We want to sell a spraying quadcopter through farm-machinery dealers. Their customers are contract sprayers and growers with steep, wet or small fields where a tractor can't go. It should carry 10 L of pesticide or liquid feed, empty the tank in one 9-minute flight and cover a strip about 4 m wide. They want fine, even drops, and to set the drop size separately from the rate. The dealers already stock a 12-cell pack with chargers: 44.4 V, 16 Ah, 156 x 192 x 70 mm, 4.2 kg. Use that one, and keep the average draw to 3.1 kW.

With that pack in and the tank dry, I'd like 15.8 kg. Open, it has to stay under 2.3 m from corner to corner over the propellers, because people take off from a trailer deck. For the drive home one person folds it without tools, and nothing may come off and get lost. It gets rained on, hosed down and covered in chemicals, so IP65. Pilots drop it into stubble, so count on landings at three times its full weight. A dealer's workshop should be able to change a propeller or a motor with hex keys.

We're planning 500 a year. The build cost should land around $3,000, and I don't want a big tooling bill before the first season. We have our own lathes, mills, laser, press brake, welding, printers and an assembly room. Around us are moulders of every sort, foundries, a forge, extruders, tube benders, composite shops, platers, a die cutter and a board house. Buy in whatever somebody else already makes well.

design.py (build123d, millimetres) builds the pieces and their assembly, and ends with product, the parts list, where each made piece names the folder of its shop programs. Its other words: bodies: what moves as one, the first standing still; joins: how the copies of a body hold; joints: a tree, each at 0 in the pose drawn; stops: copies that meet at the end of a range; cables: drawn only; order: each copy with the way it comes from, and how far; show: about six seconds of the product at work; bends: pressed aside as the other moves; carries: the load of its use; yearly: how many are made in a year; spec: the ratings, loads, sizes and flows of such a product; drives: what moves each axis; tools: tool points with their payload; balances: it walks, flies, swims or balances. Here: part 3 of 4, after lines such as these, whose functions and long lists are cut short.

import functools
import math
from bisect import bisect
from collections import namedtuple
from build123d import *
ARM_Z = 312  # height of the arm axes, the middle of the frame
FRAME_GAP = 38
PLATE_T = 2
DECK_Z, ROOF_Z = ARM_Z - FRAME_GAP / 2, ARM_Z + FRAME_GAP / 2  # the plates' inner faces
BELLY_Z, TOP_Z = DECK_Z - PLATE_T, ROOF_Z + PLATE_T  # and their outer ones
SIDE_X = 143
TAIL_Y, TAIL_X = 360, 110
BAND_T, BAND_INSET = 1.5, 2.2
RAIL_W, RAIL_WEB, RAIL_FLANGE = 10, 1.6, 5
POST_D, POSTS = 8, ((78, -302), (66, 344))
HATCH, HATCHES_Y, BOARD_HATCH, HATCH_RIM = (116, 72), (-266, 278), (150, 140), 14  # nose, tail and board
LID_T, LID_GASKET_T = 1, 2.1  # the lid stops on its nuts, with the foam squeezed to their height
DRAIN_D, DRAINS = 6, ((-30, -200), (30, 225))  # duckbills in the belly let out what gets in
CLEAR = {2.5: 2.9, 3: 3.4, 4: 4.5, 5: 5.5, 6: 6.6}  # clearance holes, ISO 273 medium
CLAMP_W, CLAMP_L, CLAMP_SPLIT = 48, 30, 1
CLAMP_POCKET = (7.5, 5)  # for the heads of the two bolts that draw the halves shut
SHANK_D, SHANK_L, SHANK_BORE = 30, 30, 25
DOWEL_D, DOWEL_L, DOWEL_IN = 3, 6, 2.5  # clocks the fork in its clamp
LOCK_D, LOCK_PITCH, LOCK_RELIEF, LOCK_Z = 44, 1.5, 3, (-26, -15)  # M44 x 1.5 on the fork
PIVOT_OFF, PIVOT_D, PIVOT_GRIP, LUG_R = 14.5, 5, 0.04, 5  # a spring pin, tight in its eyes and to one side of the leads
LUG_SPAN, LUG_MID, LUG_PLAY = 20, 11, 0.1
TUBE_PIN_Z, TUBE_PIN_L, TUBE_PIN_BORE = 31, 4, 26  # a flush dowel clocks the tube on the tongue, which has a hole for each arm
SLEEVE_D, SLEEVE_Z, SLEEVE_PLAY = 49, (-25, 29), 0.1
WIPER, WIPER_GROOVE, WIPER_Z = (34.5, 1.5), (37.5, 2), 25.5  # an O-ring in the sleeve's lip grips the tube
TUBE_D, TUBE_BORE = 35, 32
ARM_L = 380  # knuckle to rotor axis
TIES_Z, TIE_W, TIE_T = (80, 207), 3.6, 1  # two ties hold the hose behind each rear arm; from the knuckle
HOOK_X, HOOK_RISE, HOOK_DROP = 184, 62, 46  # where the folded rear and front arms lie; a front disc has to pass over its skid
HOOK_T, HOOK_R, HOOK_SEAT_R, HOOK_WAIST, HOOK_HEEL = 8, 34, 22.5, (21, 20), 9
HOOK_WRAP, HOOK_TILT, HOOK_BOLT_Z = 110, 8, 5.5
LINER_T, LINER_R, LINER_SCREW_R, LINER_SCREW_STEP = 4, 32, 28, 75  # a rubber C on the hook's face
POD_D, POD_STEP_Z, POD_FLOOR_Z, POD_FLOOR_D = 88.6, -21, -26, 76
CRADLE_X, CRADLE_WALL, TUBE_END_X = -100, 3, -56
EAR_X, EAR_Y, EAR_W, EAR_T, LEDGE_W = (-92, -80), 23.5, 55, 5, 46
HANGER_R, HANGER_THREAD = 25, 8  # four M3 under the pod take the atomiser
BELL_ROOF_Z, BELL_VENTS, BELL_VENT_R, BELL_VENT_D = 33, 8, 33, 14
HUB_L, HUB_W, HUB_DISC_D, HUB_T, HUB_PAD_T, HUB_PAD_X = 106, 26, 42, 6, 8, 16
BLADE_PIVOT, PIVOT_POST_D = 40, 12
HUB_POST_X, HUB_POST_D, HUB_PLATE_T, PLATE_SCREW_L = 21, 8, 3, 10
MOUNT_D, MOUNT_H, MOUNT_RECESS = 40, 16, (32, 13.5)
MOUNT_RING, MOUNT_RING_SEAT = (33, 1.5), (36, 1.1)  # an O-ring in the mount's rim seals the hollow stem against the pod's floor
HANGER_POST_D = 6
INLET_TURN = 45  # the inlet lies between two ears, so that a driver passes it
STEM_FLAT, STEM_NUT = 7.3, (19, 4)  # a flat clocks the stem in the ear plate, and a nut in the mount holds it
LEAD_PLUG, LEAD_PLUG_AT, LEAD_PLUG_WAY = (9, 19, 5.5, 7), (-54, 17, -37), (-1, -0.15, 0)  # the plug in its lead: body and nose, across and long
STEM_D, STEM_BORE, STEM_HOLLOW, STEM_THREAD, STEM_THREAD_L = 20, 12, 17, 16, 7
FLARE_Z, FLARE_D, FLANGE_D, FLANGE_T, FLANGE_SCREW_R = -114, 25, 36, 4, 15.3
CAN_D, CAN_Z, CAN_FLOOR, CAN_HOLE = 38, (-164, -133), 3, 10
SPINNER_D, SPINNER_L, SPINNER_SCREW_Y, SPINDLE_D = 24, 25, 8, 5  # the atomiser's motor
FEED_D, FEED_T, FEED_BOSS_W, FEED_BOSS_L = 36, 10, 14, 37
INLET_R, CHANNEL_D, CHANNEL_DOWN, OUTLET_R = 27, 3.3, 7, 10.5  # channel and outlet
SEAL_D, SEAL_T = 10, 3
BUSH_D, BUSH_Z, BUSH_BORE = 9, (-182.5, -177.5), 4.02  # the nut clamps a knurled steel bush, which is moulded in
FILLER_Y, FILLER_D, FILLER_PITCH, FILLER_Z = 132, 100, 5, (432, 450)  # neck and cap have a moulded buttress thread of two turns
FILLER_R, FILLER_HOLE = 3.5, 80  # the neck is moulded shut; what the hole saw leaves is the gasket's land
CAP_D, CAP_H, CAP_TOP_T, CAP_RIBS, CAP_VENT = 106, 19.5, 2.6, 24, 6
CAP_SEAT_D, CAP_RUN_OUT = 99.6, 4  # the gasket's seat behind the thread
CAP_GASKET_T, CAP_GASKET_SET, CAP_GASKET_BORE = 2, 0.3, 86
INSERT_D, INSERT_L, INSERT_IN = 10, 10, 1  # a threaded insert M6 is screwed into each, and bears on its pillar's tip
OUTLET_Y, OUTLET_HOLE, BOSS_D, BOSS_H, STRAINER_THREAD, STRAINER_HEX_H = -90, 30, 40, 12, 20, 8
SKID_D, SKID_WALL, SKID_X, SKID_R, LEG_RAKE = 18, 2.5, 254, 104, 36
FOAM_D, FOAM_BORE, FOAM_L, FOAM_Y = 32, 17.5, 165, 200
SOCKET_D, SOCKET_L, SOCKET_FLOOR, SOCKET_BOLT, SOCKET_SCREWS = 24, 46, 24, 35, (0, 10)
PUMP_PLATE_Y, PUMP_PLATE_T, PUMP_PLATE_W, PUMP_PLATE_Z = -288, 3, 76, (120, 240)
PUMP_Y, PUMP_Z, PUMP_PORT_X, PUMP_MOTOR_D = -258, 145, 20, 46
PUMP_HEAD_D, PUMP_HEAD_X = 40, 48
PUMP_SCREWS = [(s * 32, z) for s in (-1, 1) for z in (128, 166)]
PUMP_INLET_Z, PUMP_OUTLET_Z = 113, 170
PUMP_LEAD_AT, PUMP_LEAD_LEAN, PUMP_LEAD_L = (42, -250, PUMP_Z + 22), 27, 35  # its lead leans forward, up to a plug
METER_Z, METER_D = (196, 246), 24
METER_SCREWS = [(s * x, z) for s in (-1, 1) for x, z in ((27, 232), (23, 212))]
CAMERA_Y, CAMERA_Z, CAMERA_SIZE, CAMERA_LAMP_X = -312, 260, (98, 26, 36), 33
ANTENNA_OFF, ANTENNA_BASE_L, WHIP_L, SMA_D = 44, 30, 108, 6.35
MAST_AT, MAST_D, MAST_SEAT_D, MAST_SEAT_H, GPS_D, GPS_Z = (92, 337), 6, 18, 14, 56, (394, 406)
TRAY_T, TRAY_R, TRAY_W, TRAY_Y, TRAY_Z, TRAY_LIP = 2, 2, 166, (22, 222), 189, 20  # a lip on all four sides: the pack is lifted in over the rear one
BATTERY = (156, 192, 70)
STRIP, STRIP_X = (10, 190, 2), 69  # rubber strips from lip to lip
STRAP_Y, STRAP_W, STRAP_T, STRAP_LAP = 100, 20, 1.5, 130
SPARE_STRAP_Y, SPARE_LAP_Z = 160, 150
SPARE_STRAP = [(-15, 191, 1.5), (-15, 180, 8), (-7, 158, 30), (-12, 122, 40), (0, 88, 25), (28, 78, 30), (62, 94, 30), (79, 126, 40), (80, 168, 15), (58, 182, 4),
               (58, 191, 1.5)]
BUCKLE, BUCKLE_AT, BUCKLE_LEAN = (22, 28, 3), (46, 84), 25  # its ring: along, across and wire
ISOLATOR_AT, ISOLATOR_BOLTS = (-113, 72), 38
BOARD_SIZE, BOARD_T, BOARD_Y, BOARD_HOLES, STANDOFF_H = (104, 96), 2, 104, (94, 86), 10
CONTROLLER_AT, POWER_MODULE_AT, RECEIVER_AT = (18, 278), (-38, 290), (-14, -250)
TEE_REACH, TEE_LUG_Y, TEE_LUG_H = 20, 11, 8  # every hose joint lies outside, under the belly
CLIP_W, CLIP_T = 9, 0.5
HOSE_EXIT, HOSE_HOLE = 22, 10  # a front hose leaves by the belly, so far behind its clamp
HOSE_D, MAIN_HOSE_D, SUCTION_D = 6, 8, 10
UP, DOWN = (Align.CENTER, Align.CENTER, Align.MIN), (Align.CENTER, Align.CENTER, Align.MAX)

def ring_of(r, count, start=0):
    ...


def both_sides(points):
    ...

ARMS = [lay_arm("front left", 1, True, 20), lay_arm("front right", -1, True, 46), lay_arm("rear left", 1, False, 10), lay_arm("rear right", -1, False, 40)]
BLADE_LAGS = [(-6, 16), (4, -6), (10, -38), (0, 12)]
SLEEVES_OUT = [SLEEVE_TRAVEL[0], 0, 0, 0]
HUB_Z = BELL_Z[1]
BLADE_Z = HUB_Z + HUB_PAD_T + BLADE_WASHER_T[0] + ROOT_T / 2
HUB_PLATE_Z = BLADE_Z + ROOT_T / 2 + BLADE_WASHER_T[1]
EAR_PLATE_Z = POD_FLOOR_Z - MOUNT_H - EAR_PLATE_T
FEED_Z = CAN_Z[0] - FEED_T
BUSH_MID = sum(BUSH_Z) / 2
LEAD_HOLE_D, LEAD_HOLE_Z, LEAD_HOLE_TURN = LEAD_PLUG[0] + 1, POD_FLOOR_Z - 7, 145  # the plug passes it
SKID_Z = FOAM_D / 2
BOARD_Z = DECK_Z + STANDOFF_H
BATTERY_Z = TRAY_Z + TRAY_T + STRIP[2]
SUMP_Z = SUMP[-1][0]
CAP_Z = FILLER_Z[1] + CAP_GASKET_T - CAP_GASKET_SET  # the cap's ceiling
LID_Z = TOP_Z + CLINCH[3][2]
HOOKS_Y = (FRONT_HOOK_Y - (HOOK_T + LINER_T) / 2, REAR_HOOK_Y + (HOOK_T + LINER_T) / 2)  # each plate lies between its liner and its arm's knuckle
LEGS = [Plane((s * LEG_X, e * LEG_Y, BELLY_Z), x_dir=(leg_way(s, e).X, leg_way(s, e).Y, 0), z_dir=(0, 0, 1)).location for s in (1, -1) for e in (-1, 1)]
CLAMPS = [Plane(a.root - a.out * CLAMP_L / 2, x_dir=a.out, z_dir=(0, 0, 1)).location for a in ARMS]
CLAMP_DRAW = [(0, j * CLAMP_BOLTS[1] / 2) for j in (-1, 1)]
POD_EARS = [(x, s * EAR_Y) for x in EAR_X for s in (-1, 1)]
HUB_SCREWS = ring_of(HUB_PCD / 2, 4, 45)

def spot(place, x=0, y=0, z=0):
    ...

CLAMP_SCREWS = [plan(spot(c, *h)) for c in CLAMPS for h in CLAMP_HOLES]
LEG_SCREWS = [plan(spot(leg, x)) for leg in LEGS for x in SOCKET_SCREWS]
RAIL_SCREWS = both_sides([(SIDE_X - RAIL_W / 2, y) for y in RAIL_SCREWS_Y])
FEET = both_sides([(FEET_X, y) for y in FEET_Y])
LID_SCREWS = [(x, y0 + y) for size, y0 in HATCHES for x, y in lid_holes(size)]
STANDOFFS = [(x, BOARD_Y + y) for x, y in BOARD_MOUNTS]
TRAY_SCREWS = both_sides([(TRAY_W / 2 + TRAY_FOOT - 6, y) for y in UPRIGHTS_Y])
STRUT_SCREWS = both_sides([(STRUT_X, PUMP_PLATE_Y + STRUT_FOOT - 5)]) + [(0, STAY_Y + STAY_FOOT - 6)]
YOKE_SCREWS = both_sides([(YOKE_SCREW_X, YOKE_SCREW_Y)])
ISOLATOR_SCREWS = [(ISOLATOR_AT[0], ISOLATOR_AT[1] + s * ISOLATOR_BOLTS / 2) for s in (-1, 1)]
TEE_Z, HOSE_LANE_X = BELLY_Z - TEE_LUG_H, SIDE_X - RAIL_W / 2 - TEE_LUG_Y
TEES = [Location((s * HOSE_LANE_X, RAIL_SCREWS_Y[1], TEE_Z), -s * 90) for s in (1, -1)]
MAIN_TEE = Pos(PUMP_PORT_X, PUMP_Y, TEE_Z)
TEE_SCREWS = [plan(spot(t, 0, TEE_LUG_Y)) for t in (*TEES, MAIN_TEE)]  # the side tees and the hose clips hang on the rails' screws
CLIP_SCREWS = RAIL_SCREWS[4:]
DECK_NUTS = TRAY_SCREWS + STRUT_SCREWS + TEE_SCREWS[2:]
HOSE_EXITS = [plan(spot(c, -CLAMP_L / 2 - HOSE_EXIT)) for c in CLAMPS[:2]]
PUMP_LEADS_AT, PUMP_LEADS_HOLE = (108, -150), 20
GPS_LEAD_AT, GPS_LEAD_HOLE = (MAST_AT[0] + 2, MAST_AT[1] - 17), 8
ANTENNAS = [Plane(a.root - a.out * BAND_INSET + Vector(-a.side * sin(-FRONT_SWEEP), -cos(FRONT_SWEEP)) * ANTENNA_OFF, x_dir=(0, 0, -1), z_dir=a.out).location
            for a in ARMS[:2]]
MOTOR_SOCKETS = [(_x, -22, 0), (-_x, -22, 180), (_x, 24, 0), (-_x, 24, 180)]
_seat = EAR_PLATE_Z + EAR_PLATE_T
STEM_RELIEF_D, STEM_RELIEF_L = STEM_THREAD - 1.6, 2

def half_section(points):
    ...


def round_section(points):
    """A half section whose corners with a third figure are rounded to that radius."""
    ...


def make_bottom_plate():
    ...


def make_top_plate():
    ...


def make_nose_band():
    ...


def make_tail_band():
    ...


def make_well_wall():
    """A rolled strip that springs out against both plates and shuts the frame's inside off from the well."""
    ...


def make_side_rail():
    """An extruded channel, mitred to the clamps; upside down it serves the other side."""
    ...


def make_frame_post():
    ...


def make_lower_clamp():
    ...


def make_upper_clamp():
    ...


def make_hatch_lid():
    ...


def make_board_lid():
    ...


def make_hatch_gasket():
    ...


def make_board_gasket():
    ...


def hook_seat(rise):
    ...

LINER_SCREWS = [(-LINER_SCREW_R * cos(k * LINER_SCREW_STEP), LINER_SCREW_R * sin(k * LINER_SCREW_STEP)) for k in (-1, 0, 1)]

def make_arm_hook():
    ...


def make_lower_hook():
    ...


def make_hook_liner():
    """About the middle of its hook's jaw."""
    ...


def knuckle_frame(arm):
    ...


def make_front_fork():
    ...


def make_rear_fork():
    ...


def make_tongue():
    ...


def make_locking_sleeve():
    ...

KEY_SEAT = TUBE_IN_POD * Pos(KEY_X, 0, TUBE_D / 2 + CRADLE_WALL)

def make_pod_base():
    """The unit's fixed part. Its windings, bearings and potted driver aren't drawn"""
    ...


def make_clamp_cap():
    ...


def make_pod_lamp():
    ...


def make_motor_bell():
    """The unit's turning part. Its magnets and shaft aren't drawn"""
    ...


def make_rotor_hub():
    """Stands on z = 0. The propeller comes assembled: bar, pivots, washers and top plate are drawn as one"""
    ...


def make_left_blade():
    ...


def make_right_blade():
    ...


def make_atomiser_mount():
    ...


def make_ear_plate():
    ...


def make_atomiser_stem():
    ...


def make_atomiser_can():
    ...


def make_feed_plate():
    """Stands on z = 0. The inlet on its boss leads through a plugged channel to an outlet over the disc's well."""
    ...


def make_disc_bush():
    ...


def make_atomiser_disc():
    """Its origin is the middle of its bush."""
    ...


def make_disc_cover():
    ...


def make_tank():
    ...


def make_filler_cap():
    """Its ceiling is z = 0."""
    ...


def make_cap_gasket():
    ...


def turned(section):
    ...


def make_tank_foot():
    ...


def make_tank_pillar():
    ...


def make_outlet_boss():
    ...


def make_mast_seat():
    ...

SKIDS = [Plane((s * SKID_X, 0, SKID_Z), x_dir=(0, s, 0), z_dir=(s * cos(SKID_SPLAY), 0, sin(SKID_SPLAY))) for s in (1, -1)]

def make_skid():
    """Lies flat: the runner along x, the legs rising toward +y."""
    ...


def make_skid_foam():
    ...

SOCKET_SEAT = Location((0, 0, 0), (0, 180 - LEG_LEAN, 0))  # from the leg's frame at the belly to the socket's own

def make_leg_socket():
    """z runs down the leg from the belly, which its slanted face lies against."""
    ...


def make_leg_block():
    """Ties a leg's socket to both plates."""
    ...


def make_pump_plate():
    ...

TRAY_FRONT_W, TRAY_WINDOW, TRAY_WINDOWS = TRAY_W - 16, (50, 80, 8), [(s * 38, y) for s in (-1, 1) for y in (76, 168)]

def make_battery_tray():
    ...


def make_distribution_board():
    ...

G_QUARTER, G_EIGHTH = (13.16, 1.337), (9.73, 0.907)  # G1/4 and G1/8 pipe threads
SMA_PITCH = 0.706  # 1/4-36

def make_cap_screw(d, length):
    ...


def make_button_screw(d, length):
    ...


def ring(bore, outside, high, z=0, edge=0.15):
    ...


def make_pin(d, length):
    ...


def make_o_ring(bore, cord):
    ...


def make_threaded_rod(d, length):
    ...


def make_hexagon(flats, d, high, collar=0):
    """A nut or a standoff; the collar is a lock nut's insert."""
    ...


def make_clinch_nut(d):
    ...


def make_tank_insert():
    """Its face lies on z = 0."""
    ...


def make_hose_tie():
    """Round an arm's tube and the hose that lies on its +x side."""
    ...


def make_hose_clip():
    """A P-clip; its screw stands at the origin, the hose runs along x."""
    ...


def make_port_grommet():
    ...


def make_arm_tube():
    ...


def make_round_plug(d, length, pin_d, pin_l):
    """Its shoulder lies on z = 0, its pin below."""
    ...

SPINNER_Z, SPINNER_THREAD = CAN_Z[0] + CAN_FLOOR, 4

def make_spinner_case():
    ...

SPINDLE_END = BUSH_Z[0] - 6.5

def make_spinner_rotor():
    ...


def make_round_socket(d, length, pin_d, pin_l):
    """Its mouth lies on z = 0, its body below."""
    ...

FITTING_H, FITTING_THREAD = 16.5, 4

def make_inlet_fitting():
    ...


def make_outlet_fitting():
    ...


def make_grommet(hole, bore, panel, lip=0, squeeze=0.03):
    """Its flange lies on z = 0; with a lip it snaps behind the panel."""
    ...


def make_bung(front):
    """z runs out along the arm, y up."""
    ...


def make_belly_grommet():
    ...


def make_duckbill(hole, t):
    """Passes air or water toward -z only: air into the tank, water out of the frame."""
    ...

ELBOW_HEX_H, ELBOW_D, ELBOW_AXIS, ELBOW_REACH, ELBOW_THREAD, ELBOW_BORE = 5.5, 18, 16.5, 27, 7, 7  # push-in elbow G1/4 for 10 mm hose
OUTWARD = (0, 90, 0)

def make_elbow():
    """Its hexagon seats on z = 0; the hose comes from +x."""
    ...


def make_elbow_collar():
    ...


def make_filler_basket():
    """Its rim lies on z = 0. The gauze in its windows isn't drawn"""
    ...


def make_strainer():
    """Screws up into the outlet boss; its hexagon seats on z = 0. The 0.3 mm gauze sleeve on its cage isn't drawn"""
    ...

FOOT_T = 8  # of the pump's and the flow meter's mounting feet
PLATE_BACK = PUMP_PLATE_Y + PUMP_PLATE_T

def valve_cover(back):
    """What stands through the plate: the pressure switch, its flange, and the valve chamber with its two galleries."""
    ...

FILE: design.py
def make_pump_case():
    """Its origin lies on the motor's axis: motor, crankcase, diaphragm flange and the round head with its four screws."""
    back, motor, crank, r = PLATE_BACK - PUMP_Y, (-52, -16), 30, PUMP_HEAD_D / 2
    drum = [(0, motor[0]), (PUMP_MOTOR_D / 2, motor[0], 4), (PUMP_MOTOR_D / 2, motor[1]), (r - 1, motor[1]), (r - 1, crank), (r + 1.5, crank), (r + 1.5, crank + 3),
            (r - 1, crank + 3), (r - 1, PUMP_HEAD_X, 5), (11, PUMP_HEAD_X), (8, PUMP_HEAD_X + 4), (0, PUMP_HEAD_X + 4)]
    with BuildPart() as pump:
        revolve(Rot(*OUTWARD) * round_section(drum), Axis.X)
        with Locations(Location((crank, 0, 0), OUTWARD)), PolarLocations(r, 4, 45):
            add(turned([(0, -5), (4.5, -5, 1.5), (4.5, 13, 0.8), (2.75, 13), (2.75, 15.5, 0.5), (0, 15.5)]))  # a lug and its screw
        with Locations(Location((PUMP_HEAD_X + 4, 0, 0), OUTWARD)):
            add(turned([(0, 0), (3.5, 0), (3.5, 3), (1.2, 3), (1.2, 7), (2.5, 7), (2.5, 8.5, 0.4), (0, 8.5)]))  # the bypass screw and its lock nut
        with BuildSketch(Plane.XZ.offset(-back)):
            with Locations((0, 2)):
                RectangleRounded(PUMP_PLATE_W - 2, 48, 5)
            with Locations((-6, -23)):
                SlotOverall(24, 12)  # the lug under the valve cover
        extrude(amount=-FOOT_T)
        with BuildSketch(Plane.XZ):
            SlotOverall(48, 30)
        extrude(amount=-back)
        add(valve_cover(back))
        with Locations(*[Location((x, back, z), (90, 0, 0)) for x, z in ((10.5, 11), (10.5, -11), (21, 0))]):
            add(turned([(0, 0), (2.5, 0), (2.5, 10, 0.8), (0, 10)]))  # the cover's screws
        with Locations((-4, 0, r - 6)):
            add(turned([(0, 0), (9, 0), (9, 22, 4), (0, 22)]))  # the pulse damper
        with Locations((PUMP_PORT_X, 0, 0)):
            Cylinder(8, PUMP_OUTLET_Z - PUMP_Z, align=UP)
            Cylinder(9, PUMP_Z - PUMP_INLET_Z, align=DOWN)
        with Locations(Location(Vector(PUMP_LEAD_AT) - Vector(0, PUMP_Y, PUMP_Z), (PUMP_LEAD_LEAN, 0, 0))):
            Cone(4.5, 3, 12, align=DOWN)  # the lead's gland
        with Locations((PUMP_PORT_X, 0, PUMP_OUTLET_Z - PUMP_Z)):
            Hole(G_EIGHTH[0] / 2, FITTING_THREAD + 2)
        with Locations((PUMP_PORT_X, 0, PUMP_INLET_Z - PUMP_Z)):
            Cylinder(G_QUARTER[0] / 2, ELBOW_THREAD + 2, align=UP, mode=Mode.SUBTRACT)
        with Locations(*[Location((x, back, z - PUMP_Z), (90, 0, 0)) for x, z in PUMP_SCREWS]):
            Cylinder(1.5, FOOT_T, align=DOWN, mode=Mode.SUBTRACT)
        add(pump_rotor(0.1), mode=Mode.SUBTRACT)
    return pump.part


def pump_rotor(play):
    """Magnet rotor, shaft and the eccentric that works the diaphragm."""
    with BuildPart() as rotor:
        for x0, x1, r, off in ((-46, -22, 14, 0), (-52, 12, 4, 0), (0, 8, 8 + 15 * play, 0 if play else 1.5)):
            with Locations(Location((x0 - play, 0, off), OUTWARD)):
                Cylinder(r + play, x1 - x0 + 2 * play, align=UP)
    return rotor.part


def make_pump_rotor():
    return pump_rotor(0)


def make_flow_meter():
    """Its origin lies on its bore, at floor level."""
    (low, high), back = METER_Z, PLATE_BACK - PUMP_Y
    with BuildPart() as meter:
        revolve(half_section([(0, low), (7, low), (7, low + 10), (METER_D / 2, low + 10, 2), (METER_D / 2, high - 10, 2), (7, high - 10), (7, high), (0, high)]), Axis.Z)
        with Locations((-PUMP_PORT_X, back + FOOT_T / 2, 222)):
            Box(62, FOOT_T, 28)
        with Locations((-8, back + 2, 222)):
            Box(12, -back, 20, align=(Align.CENTER, Align.MIN, Align.CENTER))
        with Locations((0, 0, high)):
            Hole(MAIN_HOSE_D / 2 + 0.1)
        with Locations(*[Location((x - PUMP_PORT_X, back, z), (90, 0, 0)) for x, z in METER_SCREWS]):
            Cylinder(1.5, FOOT_T, align=DOWN, mode=Mode.SUBTRACT)
    return meter.part

def tee(stem, hose):
    """A push-in tee with its run along x and a lug to screw it under the belly."""
    with BuildPart() as part:
        Cylinder(6.5, 2 * TEE_REACH, rotation=OUTWARD)
        with Locations(Plane((0, 0, 0), z_dir=stem)):
            Cylinder(hose / 2 + 2.3, TEE_REACH, align=UP)
        with Locations((0, TEE_LUG_Y / 2 + 4)):
            Box(9, TEE_LUG_Y + 1, TEE_LUG_H, align=UP)
        Cylinder(HOSE_D / 2 + 0.1, 2 * TEE_REACH, rotation=OUTWARD, mode=Mode.SUBTRACT)
        with Locations(Plane(Vector(stem) * 5, z_dir=stem)):
            Cylinder(hose / 2 + 0.1, TEE_REACH, align=UP, mode=Mode.SUBTRACT)
            Cylinder(2, 10, mode=Mode.SUBTRACT)
        with Locations((0, TEE_LUG_Y)):
            Hole(CLEAR[4] / 2)
    return part.part


def make_branch_tee():
    return tee((0, -1, 0), HOSE_D)


def make_main_tee():
    return tee((0, 0, -1), MAIN_HOSE_D)


# ================================ Bought units: camera, radio, power
YOKE_X, YOKE_EAR, YOKE_BASE_T = 11, (6, 12), 6


def make_camera_yoke():
    """Its origin lies on the tilt axis."""
    top = BELLY_Z - CAMERA_Z
    with BuildPart() as yoke:
        with Locations((0, -YOKE_EAR[1] / 2, top)):
            Box(47, 26, YOKE_BASE_T, align=(Align.CENTER, Align.MIN, Align.MAX))
        for s in (-1, 1):
            with BuildSketch(Plane.YZ.offset(s * YOKE_X)):
                Circle(YOKE_EAR[1] / 2)
                Rectangle(YOKE_EAR[1], top - 1, align=(Align.CENTER, Align.MIN))
            extrude(amount=YOKE_EAR[0] / 2, both=True)
        Cylinder(2.5, 40, rotation=OUTWARD)
        with Locations(*[(x, y - CAMERA_Y, top) for x, y in YOKE_SCREWS]):
            Hole(1.5, YOKE_BASE_T)
    return yoke.part


LAMP_D, LENS_D, GLASS_T = 19, 14, 1.5


def make_camera_head():
    wide, deep, high = CAMERA_SIZE
    with BuildPart() as head:
        with BuildSketch(Plane.XZ):
            SlotOverall(wide, high)
        extrude(amount=deep / 2, both=True)
        fillet(head.edges().filter_by(lambda e: abs(e.center().Y) > 1), 2.5)
        with BuildSketch(Plane.XZ.offset(deep / 2)):
            SlotOverall(wide - 9, high - 9)
            Circle(LENS_D / 2 + 2.5, mode=Mode.SUBTRACT)
            Circle(LENS_D / 2)
        extrude(amount=-GLASS_T, mode=Mode.SUBTRACT)
        edge = YOKE_EAR[1] / 2 + 0.5
        with Locations(*[(s * YOKE_X, -edge, -edge) for s in (-1, 1)]):
            Box(YOKE_EAR[0] + 0.4, high, high, align=(Align.CENTER, Align.MIN, Align.MIN), mode=Mode.SUBTRACT)  # the yoke's ears swing here
        Cylinder(2.55, 40.2, rotation=OUTWARD, mode=Mode.SUBTRACT)
    return head.part


def make_glass(d):
    return turned([(0, 0), (d / 2, 0), (d / 2, GLASS_T, 0.5), (0, GLASS_T)])


def make_antenna_base():
    """An SMA swivel; its shoulder bears on z = 0."""
    with BuildPart() as base:
        revolve(half_section([(0, -7), (SMA_D / 2, -7, 0.4), (SMA_D / 2, 0), (5, 0), (5, 12, 0.8), (4, 12), (4, ANTENNA_BASE_L - 9), (0, ANTENNA_BASE_L - 9)]), Axis.Z)
        with Locations((0, 0, ANTENNA_BASE_L)):
            Box(9, 9, 10, align=DOWN)
    return base.part


def make_antenna_whip():
    return turned([(0, 0), (4, 0), (4, 20), (2.6, 50), (2.4, WHIP_L, 0.8), (0, WHIP_L)])


def make_satellite_antenna():
    with BuildPart() as puck:
        high = GPS_Z[1] - GPS_Z[0]
        revolve(round_section([(0, 0), (GPS_D / 2 - 5, 0), (GPS_D / 2, 4, 2), (GPS_D / 2 - 6, high, 6), (0, high)]), Axis.Z)
    return puck.part


def make_module(size):
    """A cased electronic unit."""
    with BuildPart() as case:
        Box(*size, align=UP)
        fillet(case.edges().filter_by(Axis.Z), min(size) / 4)
        chamfer(case.edges().group_by(Axis.Z)[-1], 0.8)
    return case.part


CONTROLLER, POWER_MODULE, RECEIVER, STATUS_LAMP = (70, 50, 18), (40, 30, 12), (44, 30, 12), (24, 24, 7)


def make_battery():
    with BuildPart() as pack:
        Box(*BATTERY, align=UP)
        fillet(pack.edges(), 5)
    return pack.part


def strap(corners, layers=1):
    inside = round_section(corners)
    with BuildPart() as loop:
        extrude(offset(inside, layers * STRAP_T, mode=Mode.PRIVATE), amount=STRAP_W / 2, both=True)
        extrude(inside, amount=STRAP_W / 2, both=True, mode=Mode.SUBTRACT)
    return loop.part


def buckle():
    along, across, wire = BUCKLE
    with BuildPart() as frame:
        with BuildSketch():
            RectangleRounded(along, across, 2 * wire)
            RectangleRounded(along - 2 * wire, across - 2 * wire, wire, mode=Mode.SUBTRACT)
        extrude(amount=wire)
    return frame.part


def make_battery_strap():
    top = BATTERY_Z + BATTERY[2]
    left = [(TRAY_W / 2, TRAY_Z, TRAY_R + TRAY_T), (TRAY_W / 2, TRAY_Z + TRAY_LIP + 1), (BATTERY[0] / 2, top - 5), (BATTERY[0] / 2, top, 4.9)]
    with BuildPart() as shut:
        add(strap([*left, *[(-x, *rest) for x, *rest in left[::-1]]]))
        with Locations((0, 0, top + STRAP_T)):
            Box(STRAP_LAP, STRAP_W, STRAP_T, align=UP)
        with Locations((STRAP_LAP / 2, 0, top + STRAP_T / 2)):
            add(buckle())
    return shut.part


def make_spare_strap():
    """Hitched with one turn round the tray's middle bar."""
    bar = TRAY_WINDOWS[-1][0] - TRAY_WINDOW[0] / 2
    with BuildPart() as hung:
        add(strap(SPARE_STRAP, 2))
        split(bisect_by=Plane.XY.offset(SPARE_LAP_Z), keep=Keep.BOTTOM)
        add(strap(SPARE_STRAP))
        add(strap([(-bar, TRAY_Z), (bar, TRAY_Z), (bar, TRAY_Z + TRAY_T), (-bar, TRAY_Z + TRAY_T)]))
        with Locations(Location((BUCKLE_AT[0], 0, BUCKLE_AT[1]), (0, 180 - BUCKLE_LEAN, 0))):
            add(buckle())
    return hung.part


def make_battery_strip():
    with BuildPart() as strip:
        with BuildSketch():
            RectangleRounded(*STRIP[:2], 2)
        extrude(amount=STRIP[2])
    return strip.part


QS8, QS8_NOSE, QS8_FLANGE_T, QS8_DOWN, QS8_PLUG_L, QS8_POLES = (15, 29), (12.4, 26.4, 15), 6, 22, 30, 14
XT60, XT60_NOSE, XT60_PLUG_L = (16, 16, 8), (7, 13.2, 6.2), 16


def make_isolator_socket():
    """Its flange lies on z = 0."""
    with BuildPart() as socket:
        Box(QS8[0], ISOLATOR_BOLTS + 8, QS8_FLANGE_T, align=UP)
        Box(*QS8, QS8_DOWN, align=DOWN)
        with Locations((0, 0, -QS8_DOWN)):
            Box(*QS8_NOSE, align=UP, mode=Mode.SUBTRACT)
        with Locations(*[(0, y - ISOLATOR_AT[1]) for _, y in ISOLATOR_SCREWS]):
            Hole(1.5)
    return socket.part


def make_isolator_plug():
    with BuildPart() as plug:
        Box(QS8[0] + 1, QS8[1] + 1, QS8_PLUG_L, align=DOWN)
        chamfer(plug.edges().filter_by(Axis.Z), 2)
        Box(*QS8_NOSE, align=UP)
    return plug.part


INWARD = (Align.MAX, Align.CENTER, Align.CENTER)


def make_motor_socket():
    """Its origin is the middle of its mouth."""
    with BuildPart() as socket:
        Box(*XT60, align=INWARD)
        Box(*XT60_NOSE, align=INWARD, mode=Mode.SUBTRACT)
    return socket.part


def make_motor_plug():
    with BuildPart() as plug:
        with Locations((XT60_PLUG_L, 0, 0)):
            Box(XT60_PLUG_L, XT60[1], XT60[2] - 0.4, align=INWARD)
        Box(*XT60_NOSE, align=INWARD)
    return plug.part


# ================================ Where the copies stand
FLIP = Rot(180, 0, 0)
PODS, TUBES = [a.pod for a in ARMS], [a.tube for a in ARMS]
ROTORS = [a.pod * Rot(0, 0, a.blades - math.degrees(math.atan2(a.out.Y, a.out.X))) for a in ARMS]
ATOMISERS = [a.pod * Rot(0, 0, -a.side * INLET_TURN) for a in ARMS]
LEAD_JOINT = Plane(LEAD_PLUG_AT, z_dir=-Vector(LEAD_PLUG_WAY)).location
PUMP_JOINT = Location(PUMP_LEAD_AT, (PUMP_LEAD_LEAN, 0, 0)) * Pos(0, 0, PUMP_LEAD_L) * FLIP
LEAD_JOINTS = [*[pod * LEAD_JOINT for pod in PODS], PUMP_JOINT]
KNUCKLES = [knuckle_frame(a).location for a in ARMS]
SLEEVES = [knuckle * Pos(0, 0, out) for knuckle, out in zip(KNUCKLES, SLEEVES_OUT)]
BLADE_SEATS = [[rotor * Rot(0, 0, turn) * Pos(BLADE_PIVOT, 0, BLADE_Z) * Rot(0, 0, lag) for turn, lag in zip((0, 180), lags)]
               for rotor, lags in zip(ROTORS, BLADE_LAGS)]
HOOKS = [Plane((a.side * SIDE_X, HOOKS_Y[not a.front], ARM_Z), x_dir=(a.side, 0, 0), z_dir=(0, a.side if a.front else -a.side, 0)).offset(-HOOK_T / 2).location for a in ARMS]
HOOK_SEATS = [hook * hook_seat(HOOK_DROP if a.front else HOOK_RISE) for hook, a in zip(HOOKS, ARMS)]
LINER_SEATS = [seat * Pos(0, 0, HOOK_T if a.side > 0 else -LINER_T) for seat, a in zip(HOOK_SEATS, ARMS)]
LINER_FIXINGS = [seat * (Pos(x, y, LINER_T) if a.side > 0 else Pos(x, y) * FLIP) for seat, a in zip(LINER_SEATS, ARMS) for x, y in LINER_SCREWS]
HOOK_BOLTS = [hook * Location((0, s * HOOK_BOLT_Z, HOOK_T / 2), OUTWARD) for hook in HOOKS for s in (-1, 1)]
BUNG_SEAT = Plane.YZ.offset(-CLAMP_L / 2).location
LEG_SOCKETS = [leg * SOCKET_SEAT for leg in LEGS]
SOCKET_BOLTS = [socket * Location((0, 0, SOCKET_BOLT), (90, 0, 0)) for socket in LEG_SOCKETS]
MOUNT_GROMMET = Rot(0, 0, LEAD_HOLE_TURN) * Location((MOUNT_D / 2, 0, LEAD_HOLE_Z), OUTWARD)
BOARD = Pos(0, BOARD_Y, BOARD_Z)
MOTOR_PLUGS = [BOARD * Pos(x, y, BOARD_T + XT60[2] / 2) * Rot(0, 0, turn) for x, y, turn in MOTOR_SOCKETS]
CAMERA = Pos(0, CAMERA_Y, CAMERA_Z)
CAMERA_FACE = CAMERA * Location((0, GLASS_T - CAMERA_SIZE[1] / 2, 0), (90, 0, 0))
STRAINER = Pos(0, OUTLET_Y, SUMP_Z - BOSS_H)
ELBOWS = [STRAINER * Pos(0, 0, -STRAINER_HEX_H) * Rot(0, 0, -90) * FLIP, Pos(PUMP_PORT_X, PUMP_Y, PUMP_INLET_Z) * Rot(0, 0, 90) * FLIP]
WHIPS = [ANTENNAS[0] * Pos(0, 0, ANTENNA_BASE_L), ANTENNAS[1] * Location((4.5, 0, ANTENNA_BASE_L - 5), OUTWARD)]
BATTERY_Y = sum(TRAY_Y) / 2
STATUS_AT = Location((0, TAIL_Y - BAND_INSET, ARM_Z), (-90, 0, 0))
MAST_L = 50
MAST_TOP = GPS_Z[0] - 3


def hose_tie(arm, z):
    """So far from a rear arm's knuckle: x points behind the arm, y down."""
    return Plane(arm.knuckle + arm.out * z, x_dir=Vector(0, 0, arm.side).cross(arm.out), z_dir=arm.out * -arm.side).location


def on_top(spots, z):
    return [Pos(x, y, z) for x, y in spots]


def from_below(spots, z):
    return [Pos(x, y, z) * FLIP for x, y in spots]


def in_each(frames, places):
    return [frame * place for frame in frames for place in places]


def copies(piece, places):
    return [place * piece for place in places]


if __name__ == "__main__":
    left_blade, right_blade = make_left_blade(), make_right_blade()
    assembly = Compound(children=[
        Pos(0, 0, BELLY_Z) * make_bottom_plate(),  # Bottom plate-1
        Pos(0, 0, ROOF_Z) * make_top_plate(),  # Top plate-1
        Pos(0, 0, ARM_Z) * make_nose_band(),  # Nose band-1
        Pos(0, 0, ARM_Z) * make_tail_band(),  # Tail band-1
        Pos(0, 0, ARM_Z) * make_well_wall(),  # Well wall-1
        *copies(make_side_rail(), [Pos(SIDE_X, 0, ARM_Z), Pos(-SIDE_X, 0, ARM_Z) * Rot(0, 180, 0)]),  # Side rail
        *copies(make_frame_post(), on_top(both_sides(POSTS), DECK_Z)),  # Frame post
        *copies(make_lower_clamp(), CLAMPS),  # Lower clamp
        *copies(make_upper_clamp(), in_each(CLAMPS, [FLIP])),  # Upper clamp
        *copies(make_pin(DOWEL_D, DOWEL_L), in_each(CLAMPS, [Pos(0, 0, DOWEL_IN - DOWEL_L - SHANK_D / 2)])),  # Root dowel
        *copies(make_cap_screw(4, 30), in_each(CLAMPS, on_top(CLAMP_DRAW, FRAME_GAP / 2 - CLAMP_POCKET[1]))),  # Clamp bolt
        *copies(make_button_screw(4, 8), from_below(CLAMP_SCREWS + RAIL_SCREWS[:2], BELLY_Z)),  # Belly screw
        *copies(make_button_screw(4, 8), on_top(CLAMP_SCREWS + RAIL_SCREWS, TOP_Z)),  # Roof screw
        *copies(make_button_screw(3, 8), from_below(both_sides(POSTS), BELLY_Z) + on_top(both_sides(POSTS), TOP_Z)),  # Post screw
        *copies(make_clinch_nut(4), on_top(DECK_NUTS, DECK_Z)),  # Deck nut
        *copies(make_clinch_nut(3), on_top(LID_SCREWS, TOP_Z)),  # Lid nut
        *copies(make_hatch_gasket(), [Pos(0, y, TOP_Z) for y in HATCHES_Y]),  # Hatch gasket
        *copies(make_hatch_lid(), [Pos(0, y, LID_Z) for y in HATCHES_Y]),  # Hatch lid
        Pos(0, BOARD_Y, TOP_Z) * make_board_gasket(),  # Board gasket-1
        Pos(0, BOARD_Y, LID_Z) * make_board_lid(),  # Board lid-1
        *copies(make_button_screw(3, 5), on_top(LID_SCREWS, LID_Z + LID_T)),  # Lid screw
        *copies(make_lower_hook(), HOOKS[:2]),  # Lower hook
        *copies(make_arm_hook(), HOOKS[2:]),  # Arm hook
        *copies(make_hook_liner(), LINER_SEATS),  # Hook liner
        *copies(make_button_screw(3, 10), LINER_FIXINGS),  # Liner screw
        *copies(make_button_screw(4, 25), in_each(HOOK_BOLTS, [Pos(0, 0, HOOK_WAIST[0])])),  # Hook bolt
        *copies(make_clinch_nut(4), in_each(HOOK_BOLTS, [Pos(0, 0, -RAIL_WEB) * FLIP])),  # Hook nut

        *copies(make_skid(), [plane.location for plane in SKIDS]),  # Skid
        *copies(make_skid_foam(), [Location((s * SKID_X, e * FOAM_Y, SKID_Z), (90, 0, 0)) for s in (1, -1) for e in (-1, 1)]),  # Skid foam
        *copies(make_leg_socket(), LEG_SOCKETS),  # Leg socket
        *copies(make_leg_block(), in_each(LEGS, [Pos(0, 0, PLATE_T)])),  # Leg block
        *copies(make_cap_screw(5, 50), on_top(LEG_SCREWS, TOP_Z)),  # Leg screw
        *copies(make_cap_screw(4, 30), in_each(SOCKET_BOLTS, [Pos(0, 0, SOCKET_D / 2)])),  # Socket bolt
        *copies(make_hexagon(7, 4, 3.2, 1.8), in_each(SOCKET_BOLTS, [Pos(0, 0, -SOCKET_D / 2) * FLIP])),  # Socket nut

        *copies(make_front_fork(), KNUCKLES[:2]),  # Front fork
        *copies(make_rear_fork(), KNUCKLES[2:]),  # Rear fork
        *copies(ring(PIVOT_D / 2, PIVOT_D + PIVOT_GRIP, LUG_SPAN, edge=0.4), in_each(KNUCKLES, [Location((PIVOT_OFF, LUG_SPAN / 2, 0), (90, 0, 0))])),  # Knuckle pin
        *copies(make_tongue(), KNUCKLES),  # Tongue
        *copies(make_locking_sleeve(), SLEEVES),  # Locking sleeve
        *copies(make_o_ring(*WIPER), in_each(SLEEVES, [Pos(0, 0, WIPER_Z)])),  # Sleeve ring
        *copies(make_arm_tube(), TUBES),  # Arm tube
        TUBES[1] * make_port_grommet(),  # Port grommet-1
        *copies(make_pin(DOWEL_D, TUBE_PIN_L), in_each(TUBES, [Pos(TUBE_PIN_Z - ARM_L, 0, 0.2 - TUBE_D / 2)])),  # Tube dowel
        *copies(make_bung(True), in_each(CLAMPS[:2], [BUNG_SEAT])),  # Front bung
        *copies(make_bung(False), in_each(CLAMPS[2:], [BUNG_SEAT])),  # Rear bung
        *copies(make_hose_tie(), [hose_tie(a, z) for a in ARMS[2:] for z in TIES_Z]),  # Hose tie

        *copies(make_pod_base(), PODS),  # Pod base
        *copies(make_clamp_cap(), PODS),  # Clamp cap
        *copies(make_cap_screw(3, 10), in_each(PODS, on_top(POD_EARS, EAR_T))),  # Pod screw
        *copies(make_button_screw(3, 5), in_each(PODS, [KEY_SEAT])),  # Key screw
        *copies(make_pod_lamp(), TUBES),  # Pod lamp
        *copies(make_motor_bell(), ROTORS),  # Motor bell
        *copies(make_rotor_hub(), in_each(ROTORS, [Pos(0, 0, HUB_Z)])),  # Rotor hub
        *copies(make_button_screw(4, 12), in_each(ROTORS, on_top(HUB_SCREWS, HUB_Z + HUB_T))),  # Hub screw
        *[seat * left_blade for a, seats in zip(ARMS, BLADE_SEATS) for seat in seats if a.spin > 0],  # Left blade
        *[seat * right_blade for a, seats in zip(ARMS, BLADE_SEATS) for seat in seats if a.spin < 0],  # Right blade
        *copies(make_cap_screw(4, PLATE_SCREW_L), in_each(ROTORS, on_top(both_sides([(HUB_POST_X, 0)]), HUB_PLATE_Z + HUB_PLATE_T))),  # Plate screw

        *copies(make_atomiser_mount(), PODS),  # Atomiser mount
        *copies(make_grommet(LEAD_HOLE_D, 3.8, (MOUNT_D - MOUNT_RECESS[0]) / 2, squeeze=0.45), in_each(PODS, [MOUNT_GROMMET])),  # Mount grommet
        *copies(make_o_ring(*MOUNT_RING), in_each(PODS, [Pos(0, 0, POD_FLOOR_Z - MOUNT_RING_SEAT[1] / 2)])),  # Mount ring
        *copies(make_round_plug(*LEAD_PLUG), LEAD_JOINTS),  # Lead plug
        *copies(make_round_socket(*LEAD_PLUG), LEAD_JOINTS),  # Lead socket
        *copies(make_ear_plate(), in_each(ATOMISERS, [Location((0, 0, EAR_PLATE_Z), -INLET_TURN)])),  # Ear plate
        *copies(ring(3.2, HANGER_POST_D, MOUNT_H), in_each(PODS, from_below(ring_of(HANGER_R, 4), POD_FLOOR_Z))),  # Hanger post
        *copies(make_cap_screw(3, 25), in_each(PODS, from_below(ring_of(HANGER_R, 4), EAR_PLATE_Z))),  # Hanger screw
        *copies(make_atomiser_stem(), ATOMISERS),  # Atomiser stem
        *copies(make_hexagon(STEM_NUT[0], STEM_THREAD, STEM_NUT[1]), in_each(PODS, [Pos(0, 0, POD_FLOOR_Z - MOUNT_RECESS[1])])),  # Stem nut
        *copies(make_cap_screw(2.5, 10), in_each(ATOMISERS, on_top(ring_of(FLANGE_SCREW_R, 3), CAN_Z[1] + FLANGE_T))),  # Stem screw
        *copies(make_atomiser_can(), ATOMISERS),  # Atomiser can
        *copies(make_spinner_case(), ATOMISERS),  # Atomiser motor
        *copies(make_spinner_rotor(), ATOMISERS),  # Atomiser spindle
        *copies(make_feed_plate(), in_each(ATOMISERS, [Pos(0, 0, FEED_Z)])),  # Feed plate
        *copies(ring(SPINDLE_D, SEAL_D, SEAL_T), in_each(ATOMISERS, [Pos(0, 0, CAN_Z[0] - SEAL_T)])),  # Spindle seal
        *copies(make_button_screw(3, 16), in_each(ATOMISERS, from_below([(0, SPINNER_SCREW_Y), (0, -SPINNER_SCREW_Y)], FEED_Z))),  # Feed screw
        *copies(make_threaded_rod(4, 4), in_each(ATOMISERS, [Location((-FEED_BOSS_L, 0, CAN_Z[0] - CHANNEL_DOWN), (0, -90, 0))])),  # Channel plug
        *copies(make_inlet_fitting(), in_each(ATOMISERS, [Pos(-INLET_R, 0, CAN_Z[0])])),  # Inlet fitting
        *copies(make_atomiser_disc(), in_each(ATOMISERS, [Pos(0, 0, BUSH_MID)])),  # Atomiser disc
        *copies(make_disc_bush(), in_each(ATOMISERS, [Pos(0, 0, BUSH_MID)])),  # Disc bush
        *copies(make_disc_cover(), ATOMISERS),  # Disc cover
        *copies(make_hexagon(7, 4, 3.2, 1.8), in_each(ATOMISERS, from_below([(0, 0)], BUSH_Z[0]))),  # Disc nut

        Pos(0, 0, 0) * make_tank(),  # Tank-1
        *copies(make_tank_insert(), on_top(FEET, TOP_Z + INSERT_IN)),  # Tank insert
        *copies(make_tank_foot(), on_top(FEET, TOP_Z)),  # Tank foot
        *copies(make_tank_pillar(), on_top(FEET, DECK_Z)),  # Tank pillar
        *copies(make_cap_screw(6, 50), from_below(FEET, BELLY_Z)),  # Tank screw
        *copies(make_duckbill(DRAIN_D, PLATE_T), on_top(DRAINS, DECK_Z)),  # Drain
        Pos(0, FILLER_Y, FILLER_Z[1]) * make_filler_basket(),  # Filler basket-1
        Pos(0, FILLER_Y, CAP_Z) * make_filler_cap(),  # Filler cap-1
        Pos(0, FILLER_Y, CAP_Z - CAP_GASKET_T) * make_cap_gasket(),  # Cap gasket-1
        Pos(0, FILLER_Y, CAP_Z + CAP_TOP_T) * make_duckbill(CAP_VENT, CAP_TOP_T),  # Breather-1
        Pos(0, OUTLET_Y, SUMP_Z) * make_outlet_boss(),  # Outlet boss-1
        STRAINER * make_strainer(),  # Strainer-1
        *copies(make_elbow(), ELBOWS),  # Elbow
        *copies(make_elbow_collar(), ELBOWS),  # Elbow collar
        Pos(0, 0, 0) * make_pump_plate(),  # Pump plate-1
        *copies(make_button_screw(4, 8), from_below(STRUT_SCREWS, BELLY_Z - PUMP_PLATE_T)),  # Strut screw
        Pos(0, PUMP_Y, PUMP_Z) * make_pump_case(),  # Pump-1
        Pos(0, PUMP_Y, PUMP_Z) * make_pump_rotor(),  # Pump rotor-1
        Pos(PUMP_PORT_X, PUMP_Y, PUMP_OUTLET_Z) * make_outlet_fitting(),  # Outlet fitting-1
        Pos(*PUMP_LEADS_AT, BELLY_Z) * make_belly_grommet(),  # Belly grommet-1
        Pos(PUMP_PORT_X, PUMP_Y, 0) * make_flow_meter(),  # Flow meter-1
        *copies(make_button_screw(3, 10), [Location((x, PUMP_PLATE_Y, z), (90, 0, 0)) for x, z in PUMP_SCREWS + METER_SCREWS]),  # Pump screw
        MAIN_TEE * make_main_tee(),  # Main tee-1
        *copies(make_branch_tee(), TEES),  # Branch tee
        *copies(make_cap_screw(4, 16), from_below(TEE_SCREWS, TEE_Z)),  # Tee screw
        *copies(make_hose_clip(), [Location((x, y, BELLY_Z), math.copysign(90, x)) for x, y in CLIP_SCREWS]),  # Hose clip
        *copies(make_button_screw(4, 8), from_below(CLIP_SCREWS, BELLY_Z - 2 * CLIP_T)),  # Clip screw
        *copies(make_grommet(HOSE_HOLE, HOSE_D, PLATE_T, 0.8), from_below(HOSE_EXITS, BELLY_Z)),  # Hose grommet

        CAMERA * make_camera_yoke(),  # Camera yoke-1
        CAMERA * make_camera_head(),  # Camera head-1
        CAMERA_FACE * make_glass(LENS_D - 0.1),  # Camera lens-1
        *copies(make_glass(LAMP_D), [CAMERA_FACE * Pos(s * CAMERA_LAMP_X, 0, 0) for s in (1, -1)]),  # Camera lamp

        *copies(make_button_screw(3, 8), on_top(YOKE_SCREWS, DECK_Z)),  # Yoke screw
        *copies(make_antenna_base(), ANTENNAS),  # Antenna base
        *copies(make_antenna_whip(), WHIPS),  # Antenna whip
        *copies(make_hexagon(8, SMA_D, 2), in_each(ANTENNAS, [Pos(0, 0, -BAND_T) * FLIP])),  # Antenna nut
        *copies(make_mast_seat(), on_top([MAST_AT], TOP_Z) + from_below([MAST_AT], GPS_Z[0])),  # Mast seat
        Pos(*MAST_AT, ROOF_Z) * FLIP * make_button_screw(MAST_D, 8),  # Mast screw-1
        Pos(*MAST_AT, MAST_TOP) * make_threaded_rod(MAST_D, MAST_L),  # Mast-1
        Pos(*MAST_AT, GPS_Z[0]) * make_satellite_antenna(),  # Satellite antenna-1
        Pos(*GPS_LEAD_AT, TOP_Z) * make_grommet(GPS_LEAD_HOLE, 3, PLATE_T, 0.8),  # Roof grommet-1
        STATUS_AT * make_module(STATUS_LAMP),  # Status lamp-1
        Pos(*CONTROLLER_AT, DECK_Z) * make_module(CONTROLLER),  # Flight controller-1
        Pos(*POWER_MODULE_AT, DECK_Z) * make_module(POWER_MODULE),  # Power module-1
        Pos(*RECEIVER_AT, DECK_Z) * make_module(RECEIVER),  # Receiver-1
        BOARD * make_distribution_board(),  # Distribution board-1
        *copies(make_hexagon(5.5, 3, STANDOFF_H), on_top(STANDOFFS, DECK_Z)),  # Board standoff
        *copies(make_button_screw(3, 6), from_below(STANDOFFS, BELLY_Z) + on_top(STANDOFFS, BOARD_Z + BOARD_T)),  # Board screw
        *copies(make_motor_socket(), MOTOR_PLUGS),  # Motor socket
        *copies(make_motor_plug(), MOTOR_PLUGS),  # Motor plug
        Pos(*ISOLATOR_AT, DECK_Z) * make_isolator_socket(),  # Isolator socket-1
        Pos(*ISOLATOR_AT, DECK_Z - QS8_DOWN) * make_isolator_plug(),  # Isolator plug-1
        *copies(make_button_screw(3, 8), from_below(ISOLATOR_SCREWS, BELLY_Z)),  # Isolator screw
        Pos(0, 0, 0) * make_battery_tray(),  # Battery tray-1
        *copies(make_button_screw(4, 8), from_below(TRAY_SCREWS, BELLY_Z - TRAY_T)),  # Tray screw
        *copies(make_battery_strip(), on_top(both_sides([(STRIP_X, BATTERY_Y)]), TRAY_Z + TRAY_T)),  # Battery strip
        Pos(0, SPARE_STRAP_Y, 0) * make_spare_strap(),  # Spare strap-1
        Pos(0, BATTERY_Y, BATTERY_Z) * make_battery(),  # Battery-1
        Pos(0, STRAP_Y, 0) * make_battery_strap(),  # Battery strap-1
    ])


# ================================ Pieces
BLACK, SILVER = "#1c1d20 anodised aluminium", "aluminium"
AL, HARD_AL, SHEET_AL = "aluminium 6061-T6", "aluminium 7075-T6", "aluminium 5052-H32"


def thread(male, d, pitch, start, end):
    return {"male": male, "d": d, "pitch": pitch, "from": list(start), "to": list(end)}


def on_axis(male, d, pitch, z0, z1, at=(0, 0)):
    return thread(male, d, pitch, (*at, z0), (*at, z1))


def made(material, finish, *threads):
    return {"material": material, "finish": finish, **({"threads": list(threads)} if threads else {})}


def unit(name, material, finish, grams, *threads):
    return {"bought": name, "grams": grams, **made(material, finish, *threads)}


def standard(name, finish="stainless steel"):
    return {"bought": name, "finish": finish}


MADE = {
    "Bottom plate": made(AL, BLACK), "Top plate": made(AL, BLACK), "Nose band": made(SHEET_AL, BLACK), "Tail band": made(SHEET_AL, BLACK),
    "Well wall": made(SHEET_AL, BLACK), "Side rail": made("aluminium 6063-T6", BLACK), "Frame post": made(AL, BLACK), "Lower clamp": made(AL, BLACK), "Upper clamp": made(AL, BLACK),
    "Hatch gasket": made("foam", "black foam"), "Hatch lid": made(SHEET_AL, BLACK), "Board gasket": made("foam", "black foam"), "Board lid": made(SHEET_AL, BLACK),
    **{name: made("phenolic laminate", "#45464b plastic") for name in ("Arm hook", "Lower hook")},
    "Hook liner": made("rubber EPDM", "black rubber"), "Battery strip": made("rubber EPDM", "black rubber"),
    "Skid": made(AL, "#141519 paint"), "Skid foam": made("foam", "#9a9ca3 foam"), "Leg socket": made(AL, BLACK), "Leg block": made(AL, SILVER),
    **{name: made(HARD_AL, BLACK, on_axis(True, LOCK_D, LOCK_PITCH, *LOCK_Z)) for name in ("Front fork", "Rear fork")}, "Tongue": made(HARD_AL, BLACK),
    "Locking sleeve": made(AL, BLACK, on_axis(False, LOCK_D, LOCK_PITCH, SLEEVE_Z[0], LOCK_Z[1])),
    "Atomiser mount": made(AL, SILVER), "Ear plate": made(AL, BLACK), "Disc bush": made("stainless steel 303", "stainless steel"),
    "Atomiser stem": made(AL, BLACK, on_axis(True, STEM_THREAD, 1, _seat + STEM_RELIEF_L, _seat + STEM_THREAD_L)),
    "Atomiser can": made(AL, SILVER), "Feed plate": made(AL, SILVER), "Atomiser disc": made("PP", "#222327 plastic"), "Disc cover": made("PP", "#222327 plastic"),
    "Tank": made("HDPE", "#f0d83c plastic", on_axis(True, FILLER_D, FILLER_PITCH, FILLER_Z[0], FILLER_Z[1] - FILLER_R, (0, FILLER_Y))),
    "Tank foot": made("HDPE", "black plastic"), "Tank pillar": made(AL, BLACK),
    "Filler cap": made("PP", "#1e86dc plastic", on_axis(False, FILLER_D, FILLER_PITCH, CAP_TOP_T - CAP_H, -CAP_RUN_OUT)), "Cap gasket": made("rubber EPDM", "black rubber"),
    "Outlet boss": made("HDPE", "#f0d83c plastic"), "Pump plate": made(SHEET_AL, BLACK), "Mast seat": made(AL, BLACK), "Battery tray": made(SHEET_AL, BLACK),
    "Distribution board": made("FR4", "green"),
}
# Two clockwise and two anticlockwise sets. Each comes balanced and tested, with its leads, its screws and its assembled propeller.
POWER_UNIT = "Hobbywing XRotor X8 power unit for 35 mm tube, CW or CCW: brushless outrunner motor 8120, 100 KV, 48 V, 1200 W continuous, with 80 A FOC driver, IPX6"
PROPELLER = "Hobbywing 3090 folding propeller with hub, 30 x 9 inch, CW or CCW, supplied with the X8"
SPINNER = "brushless motor 24 x 25 with driver, 48 V 60 W, 20000 rpm"  # it draws 60 W, and gives 38 W at the shaft
PUMP = "diaphragm pump with brushless motor and driver, 48 V 60 W, 5 l/min, 3.5 bar"  # 44 W at the shaft
ELBOW = "acetal hose elbow for liquids, G1/4 to 10 mm tube, with collet"
FPV = "FPV camera with two LED lamps and tilt servo, 12 V 6 W"
WHIP = "swivel whip antenna 2.4 GHz with SMA bulkhead jack"
ISOLATOR = "QS8-S anti-spark panel socket and plug, 150 A continuous, 300 A for 10 s"
LEAD_CONNECTOR = "M8 snap-in cable plug and socket, 3 poles, 60 V 3 A, IP67"
DARK = "blackened steel"
BOUGHT = {
    "Root dowel": standard("ISO2338 3x6"), "Sleeve ring": standard("ORING 34.5x1.5", "black rubber"), "Clamp bolt": standard("ISO4762 M4x30", DARK),
    "Hook bolt": standard("ISO7380 M4x25", DARK), "Tee screw": standard("ISO4762 M4x16"), "Tube dowel": standard("ISO2338 3x4"),
    **{name: standard("ISO7380 M4x8") for name in ("Belly screw", "Roof screw", "Strut screw", "Tray screw", "Clip screw")},
    **{name: standard("ISO7380 M3x8") for name in ("Post screw", "Yoke screw", "Isolator screw")},
    "Board screw": standard("ISO7380 M3x6"), "Lid screw": standard("ISO7380 M3x5"), "Mast screw": standard("ISO7380 M6x8"),
    **{name: standard("ISO7380 M3x10") for name in ("Pump screw", "Liner screw")},
    **{name: standard("ISO10511 M4") for name in ("Socket nut", "Disc nut")},
    **{name: standard("CLINCH M4") for name in ("Deck nut", "Hook nut")},
    "Lid nut": standard("CLINCH M3"), "Leg screw": standard("ISO4762 M5x50"), "Socket bolt": standard("ISO4762 M4x30", DARK),
    "Pod screw": standard("ISO4762 M3x10"), "Key screw": standard("ISO7380 M3x5", DARK),
    "Hub screw": standard("ISO7380 M4x12"), "Hanger screw": standard("ISO4762 M3x25", DARK),
    "Stem screw": standard("ISO4762 M2.5x10"), "Mount ring": standard("ORING 33x1.5", "black rubber"),
    "Feed screw": standard("ISO7380 M3x16"), "Channel plug": standard("ISO4026 M4x4"), "Tank screw": standard("ISO4762 M6x50"), "Mast": standard("ROD M6x50"),
    "Knuckle pin": unit("coiled spring pin ISO 8750 5 x 20, stainless", "stainless steel", "stainless steel", 2.2),
    "Board standoff": unit("hexagon standoff M3 x 10, female", "brass", "brass", 1.6, on_axis(False, 3, 0.5, 0, STANDOFF_H)),
    "Tank insert": unit("threaded insert M6, M10 x 1.5 outside, 10 long", "stainless steel", "stainless steel", 3.5, on_axis(False, 6, 1, 0, INSERT_L),
                        on_axis(True, INSERT_D, 1.5, 0, INSERT_L)),
    "Hanger post": unit("round spacer 6 x 3.2 x 16", "aluminium", BLACK, 0.9),
    "Stem nut": unit("panel nut M16 x 1, 19 across flats", "brass", "nickel", 4, on_axis(False, STEM_THREAD, 1, 0, STEM_NUT[1])),
    "Hose tie": {**unit("cable tie 3.6 x 150", "PA6", "black plastic", 0.6), "flexible": True},
    "Hose clip": unit("P-clip for 6 mm tube, M4", "stainless steel", "stainless steel", 1.5),
    "Lead plug": unit(LEAD_CONNECTOR, "PA6", "black plastic", 3), "Lead socket": unit(LEAD_CONNECTOR, "PA6", "black plastic", 3),
    "Arm tube": unit("roll-wrapped carbon fibre tube 35 x 32, cut and drilled", "carbon fibre", "#34353a plastic", 74),  # bought in lengths and cut at the maker's
    "Pod base": unit(POWER_UNIT, "aluminium", "#1c1d20 paint", 660, *[on_axis(False, 3, 0.5, 0, -EAR_T, at) for at in POD_EARS],
                     *[on_axis(False, 3, 0.5, POD_FLOOR_Z, POD_FLOOR_Z + HANGER_THREAD, at) for at in ring_of(HANGER_R, 4)]),
    "Motor bell": unit(POWER_UNIT, "aluminium", "#1c1d20 paint", 270, *[on_axis(False, 4, 0.7, HUB_Z, BELL_ROOF_Z, at) for at in HUB_SCREWS]),
    "Clamp cap": unit(POWER_UNIT, "aluminium", "#1c1d20 paint", 28, thread(False, 3, 0.5, KEY_SEAT.position, spot(KEY_SEAT, z=-CRADLE_WALL))),
    "Pod lamp": unit(POWER_UNIT, "PC", "#e4e4e8 plastic", 5),
    "Rotor hub": unit(PROPELLER, "aluminium", BLACK, 60), "Plate screw": unit(PROPELLER, "stainless steel", "stainless steel", 2),
    **{name: unit(PROPELLER, "carbon-filled nylon", "#3a3b40 plastic", 58) for name in ("Left blade", "Right blade")},
    "Atomiser motor": unit(SPINNER, "steel", "steel", 48, *[on_axis(False, 3, 0.5, SPINNER_Z, SPINNER_Z + SPINNER_THREAD, (0, s * SPINNER_SCREW_Y)) for s in (1, -1)]),
    "Atomiser spindle": unit(SPINNER, "stainless steel", "stainless steel", 17, on_axis(True, 4, 0.7, SPINDLE_END, BUSH_Z[0] + 1)),
    "Spindle seal": unit("shaft seal 5 x 10 x 3, FKM", "rubber FKM", "black rubber", 0.4),
    "Inlet fitting": unit("push-in fitting M5, 6 mm tube, with anti-drip check valve that opens at 0.3 bar, 10 bar", "stainless steel", "nickel", 11,
                          on_axis(True, 5, 0.8, 0, -FITTING_THREAD)),
    "Outlet fitting": unit("push-in fitting G1/8, 8 mm tube, straight, 10 bar", "stainless steel", "black plastic", 14, on_axis(True, *G_EIGHTH, 0, -FITTING_THREAD)),
    "Hose grommet": unit(f"rubber grommet for a {HOSE_HOLE} mm hole", "rubber EPDM", "black rubber", 0.5),
    "Port grommet": unit("oval rubber grommet for a 22 x 10 mm slot", "rubber EPDM", "black rubber", 0.5),
    **{f"{name} grommet": unit(f"split sealing grommet for a {hole} mm hole", "rubber EPDM", "black rubber", round(hole ** 2 / 200, 1))
       for name, hole in (("Belly", PUMP_LEADS_HOLE), ("Roof", GPS_LEAD_HOLE), ("Mount", LEAD_HOLE_D))},
    **{name: unit(f"split multi-cable sealing grommet 25 x 10, {holes} holes", "rubber EPDM", "black rubber", 4.5) for name, holes in (("Front bung", 5), ("Rear bung", 4))},
    "Drain": unit("duckbill drain for a 6 mm hole", "rubber FKM", "black rubber", 0.3),
    "Filler basket": unit("filler basket strainer 80 mm, 30 mesh", "PP", "white plastic", 12),
    "Breather": unit("duckbill breather for a 6 mm hole", "rubber FKM", "black rubber", 0.3),
    "Strainer": unit("tank outlet strainer M20 x 1.5 to G1/4, 50 mesh, with O-ring and empty-tank switch", "PP", "black plastic", 14,
                     on_axis(True, STRAINER_THREAD, 1.5, 0, BOSS_H - 1),
                     on_axis(False, *G_QUARTER, -STRAINER_HEX_H, ELBOW_THREAD + 2 - STRAINER_HEX_H)),
    "Elbow": unit(ELBOW, "acetal", "black plastic", 11, on_axis(True, *G_QUARTER, 0, -ELBOW_THREAD)), "Elbow collar": unit(ELBOW, "acetal", "#1f45c8 plastic", 0.6),
    "Pump": unit(PUMP, "PA6-GF30", "#25272c plastic", 270, on_axis(False, *G_QUARTER, PUMP_INLET_Z - PUMP_Z, PUMP_INLET_Z - PUMP_Z + ELBOW_THREAD + 2, (PUMP_PORT_X, 0)),
                 on_axis(False, *G_EIGHTH, PUMP_OUTLET_Z - PUMP_Z, PUMP_OUTLET_Z - PUMP_Z - FITTING_THREAD - 2, (PUMP_PORT_X, 0)),
                 *[thread(False, 3, 0.5, (x, PLATE_BACK - PUMP_Y, z - PUMP_Z), (x, PLATE_BACK - PUMP_Y + FOOT_T, z - PUMP_Z)) for x, z in PUMP_SCREWS]),
    "Pump rotor": unit(PUMP, "steel", "steel", 110),
    "Flow meter": unit("turbine flow meter 0.3 to 6 l/min, 5 V, 8 mm push-in", "acetal", "black plastic", 35,
                       *[thread(False, 3, 0.5, (x - PUMP_PORT_X, PLATE_BACK - PUMP_Y, z), (x - PUMP_PORT_X, PLATE_BACK - PUMP_Y + FOOT_T, z)) for x, z in METER_SCREWS]),
    **{name: unit(f"push-in tee {sizes} with mounting lug", "PBT", "black plastic", 9) for name, sizes in (("Main tee", "6-8-6"), ("Branch tee", "6-6-6"))},
    "Camera yoke": unit(FPV, "PC-ABS", "black plastic", 18, *[on_axis(False, 3, 0.5, BELLY_Z - CAMERA_Z, BELLY_Z - CAMERA_Z - YOKE_BASE_T, (x, y - CAMERA_Y))
                                                              for x, y in YOKE_SCREWS]),
    "Camera head": unit(FPV, "PC-ABS", "#26272b plastic", 70), "Camera lens": unit(FPV, "glass", "#0a0a10 plastic", 1), "Camera lamp": unit(FPV, "PC", "white plastic", 1),
    "Antenna base": unit(WHIP, "brass", "black plastic", 8, on_axis(True, SMA_D, SMA_PITCH, 0, -7)), "Antenna whip": unit(WHIP, "TPE", "black plastic", 5),
    "Antenna nut": unit("SMA nut 1/4-36", "brass", "brass", 0.4, on_axis(False, SMA_D, SMA_PITCH, 0, 2)),
    "Satellite antenna": unit("GNSS antenna with compass, 5 V 0.5 W", "ASA", "white plastic", 32), "Status lamp": unit("LED status lamp 5 V 0.5 W", "PC", "white plastic", 8),
    "Flight controller": unit("agricultural flight controller, 5 V 5 W, IP67", "aluminium", SILVER, 90),
    "Power module": unit("power module 48 V (100 V at most) to 5 V 3 A and 12 V 1 A, IP67", "aluminium", BLACK, 35),
    "Receiver": unit("radio and video receiver 2.4 GHz, 12 V 4 W, IP67", "aluminium", BLACK, 30),
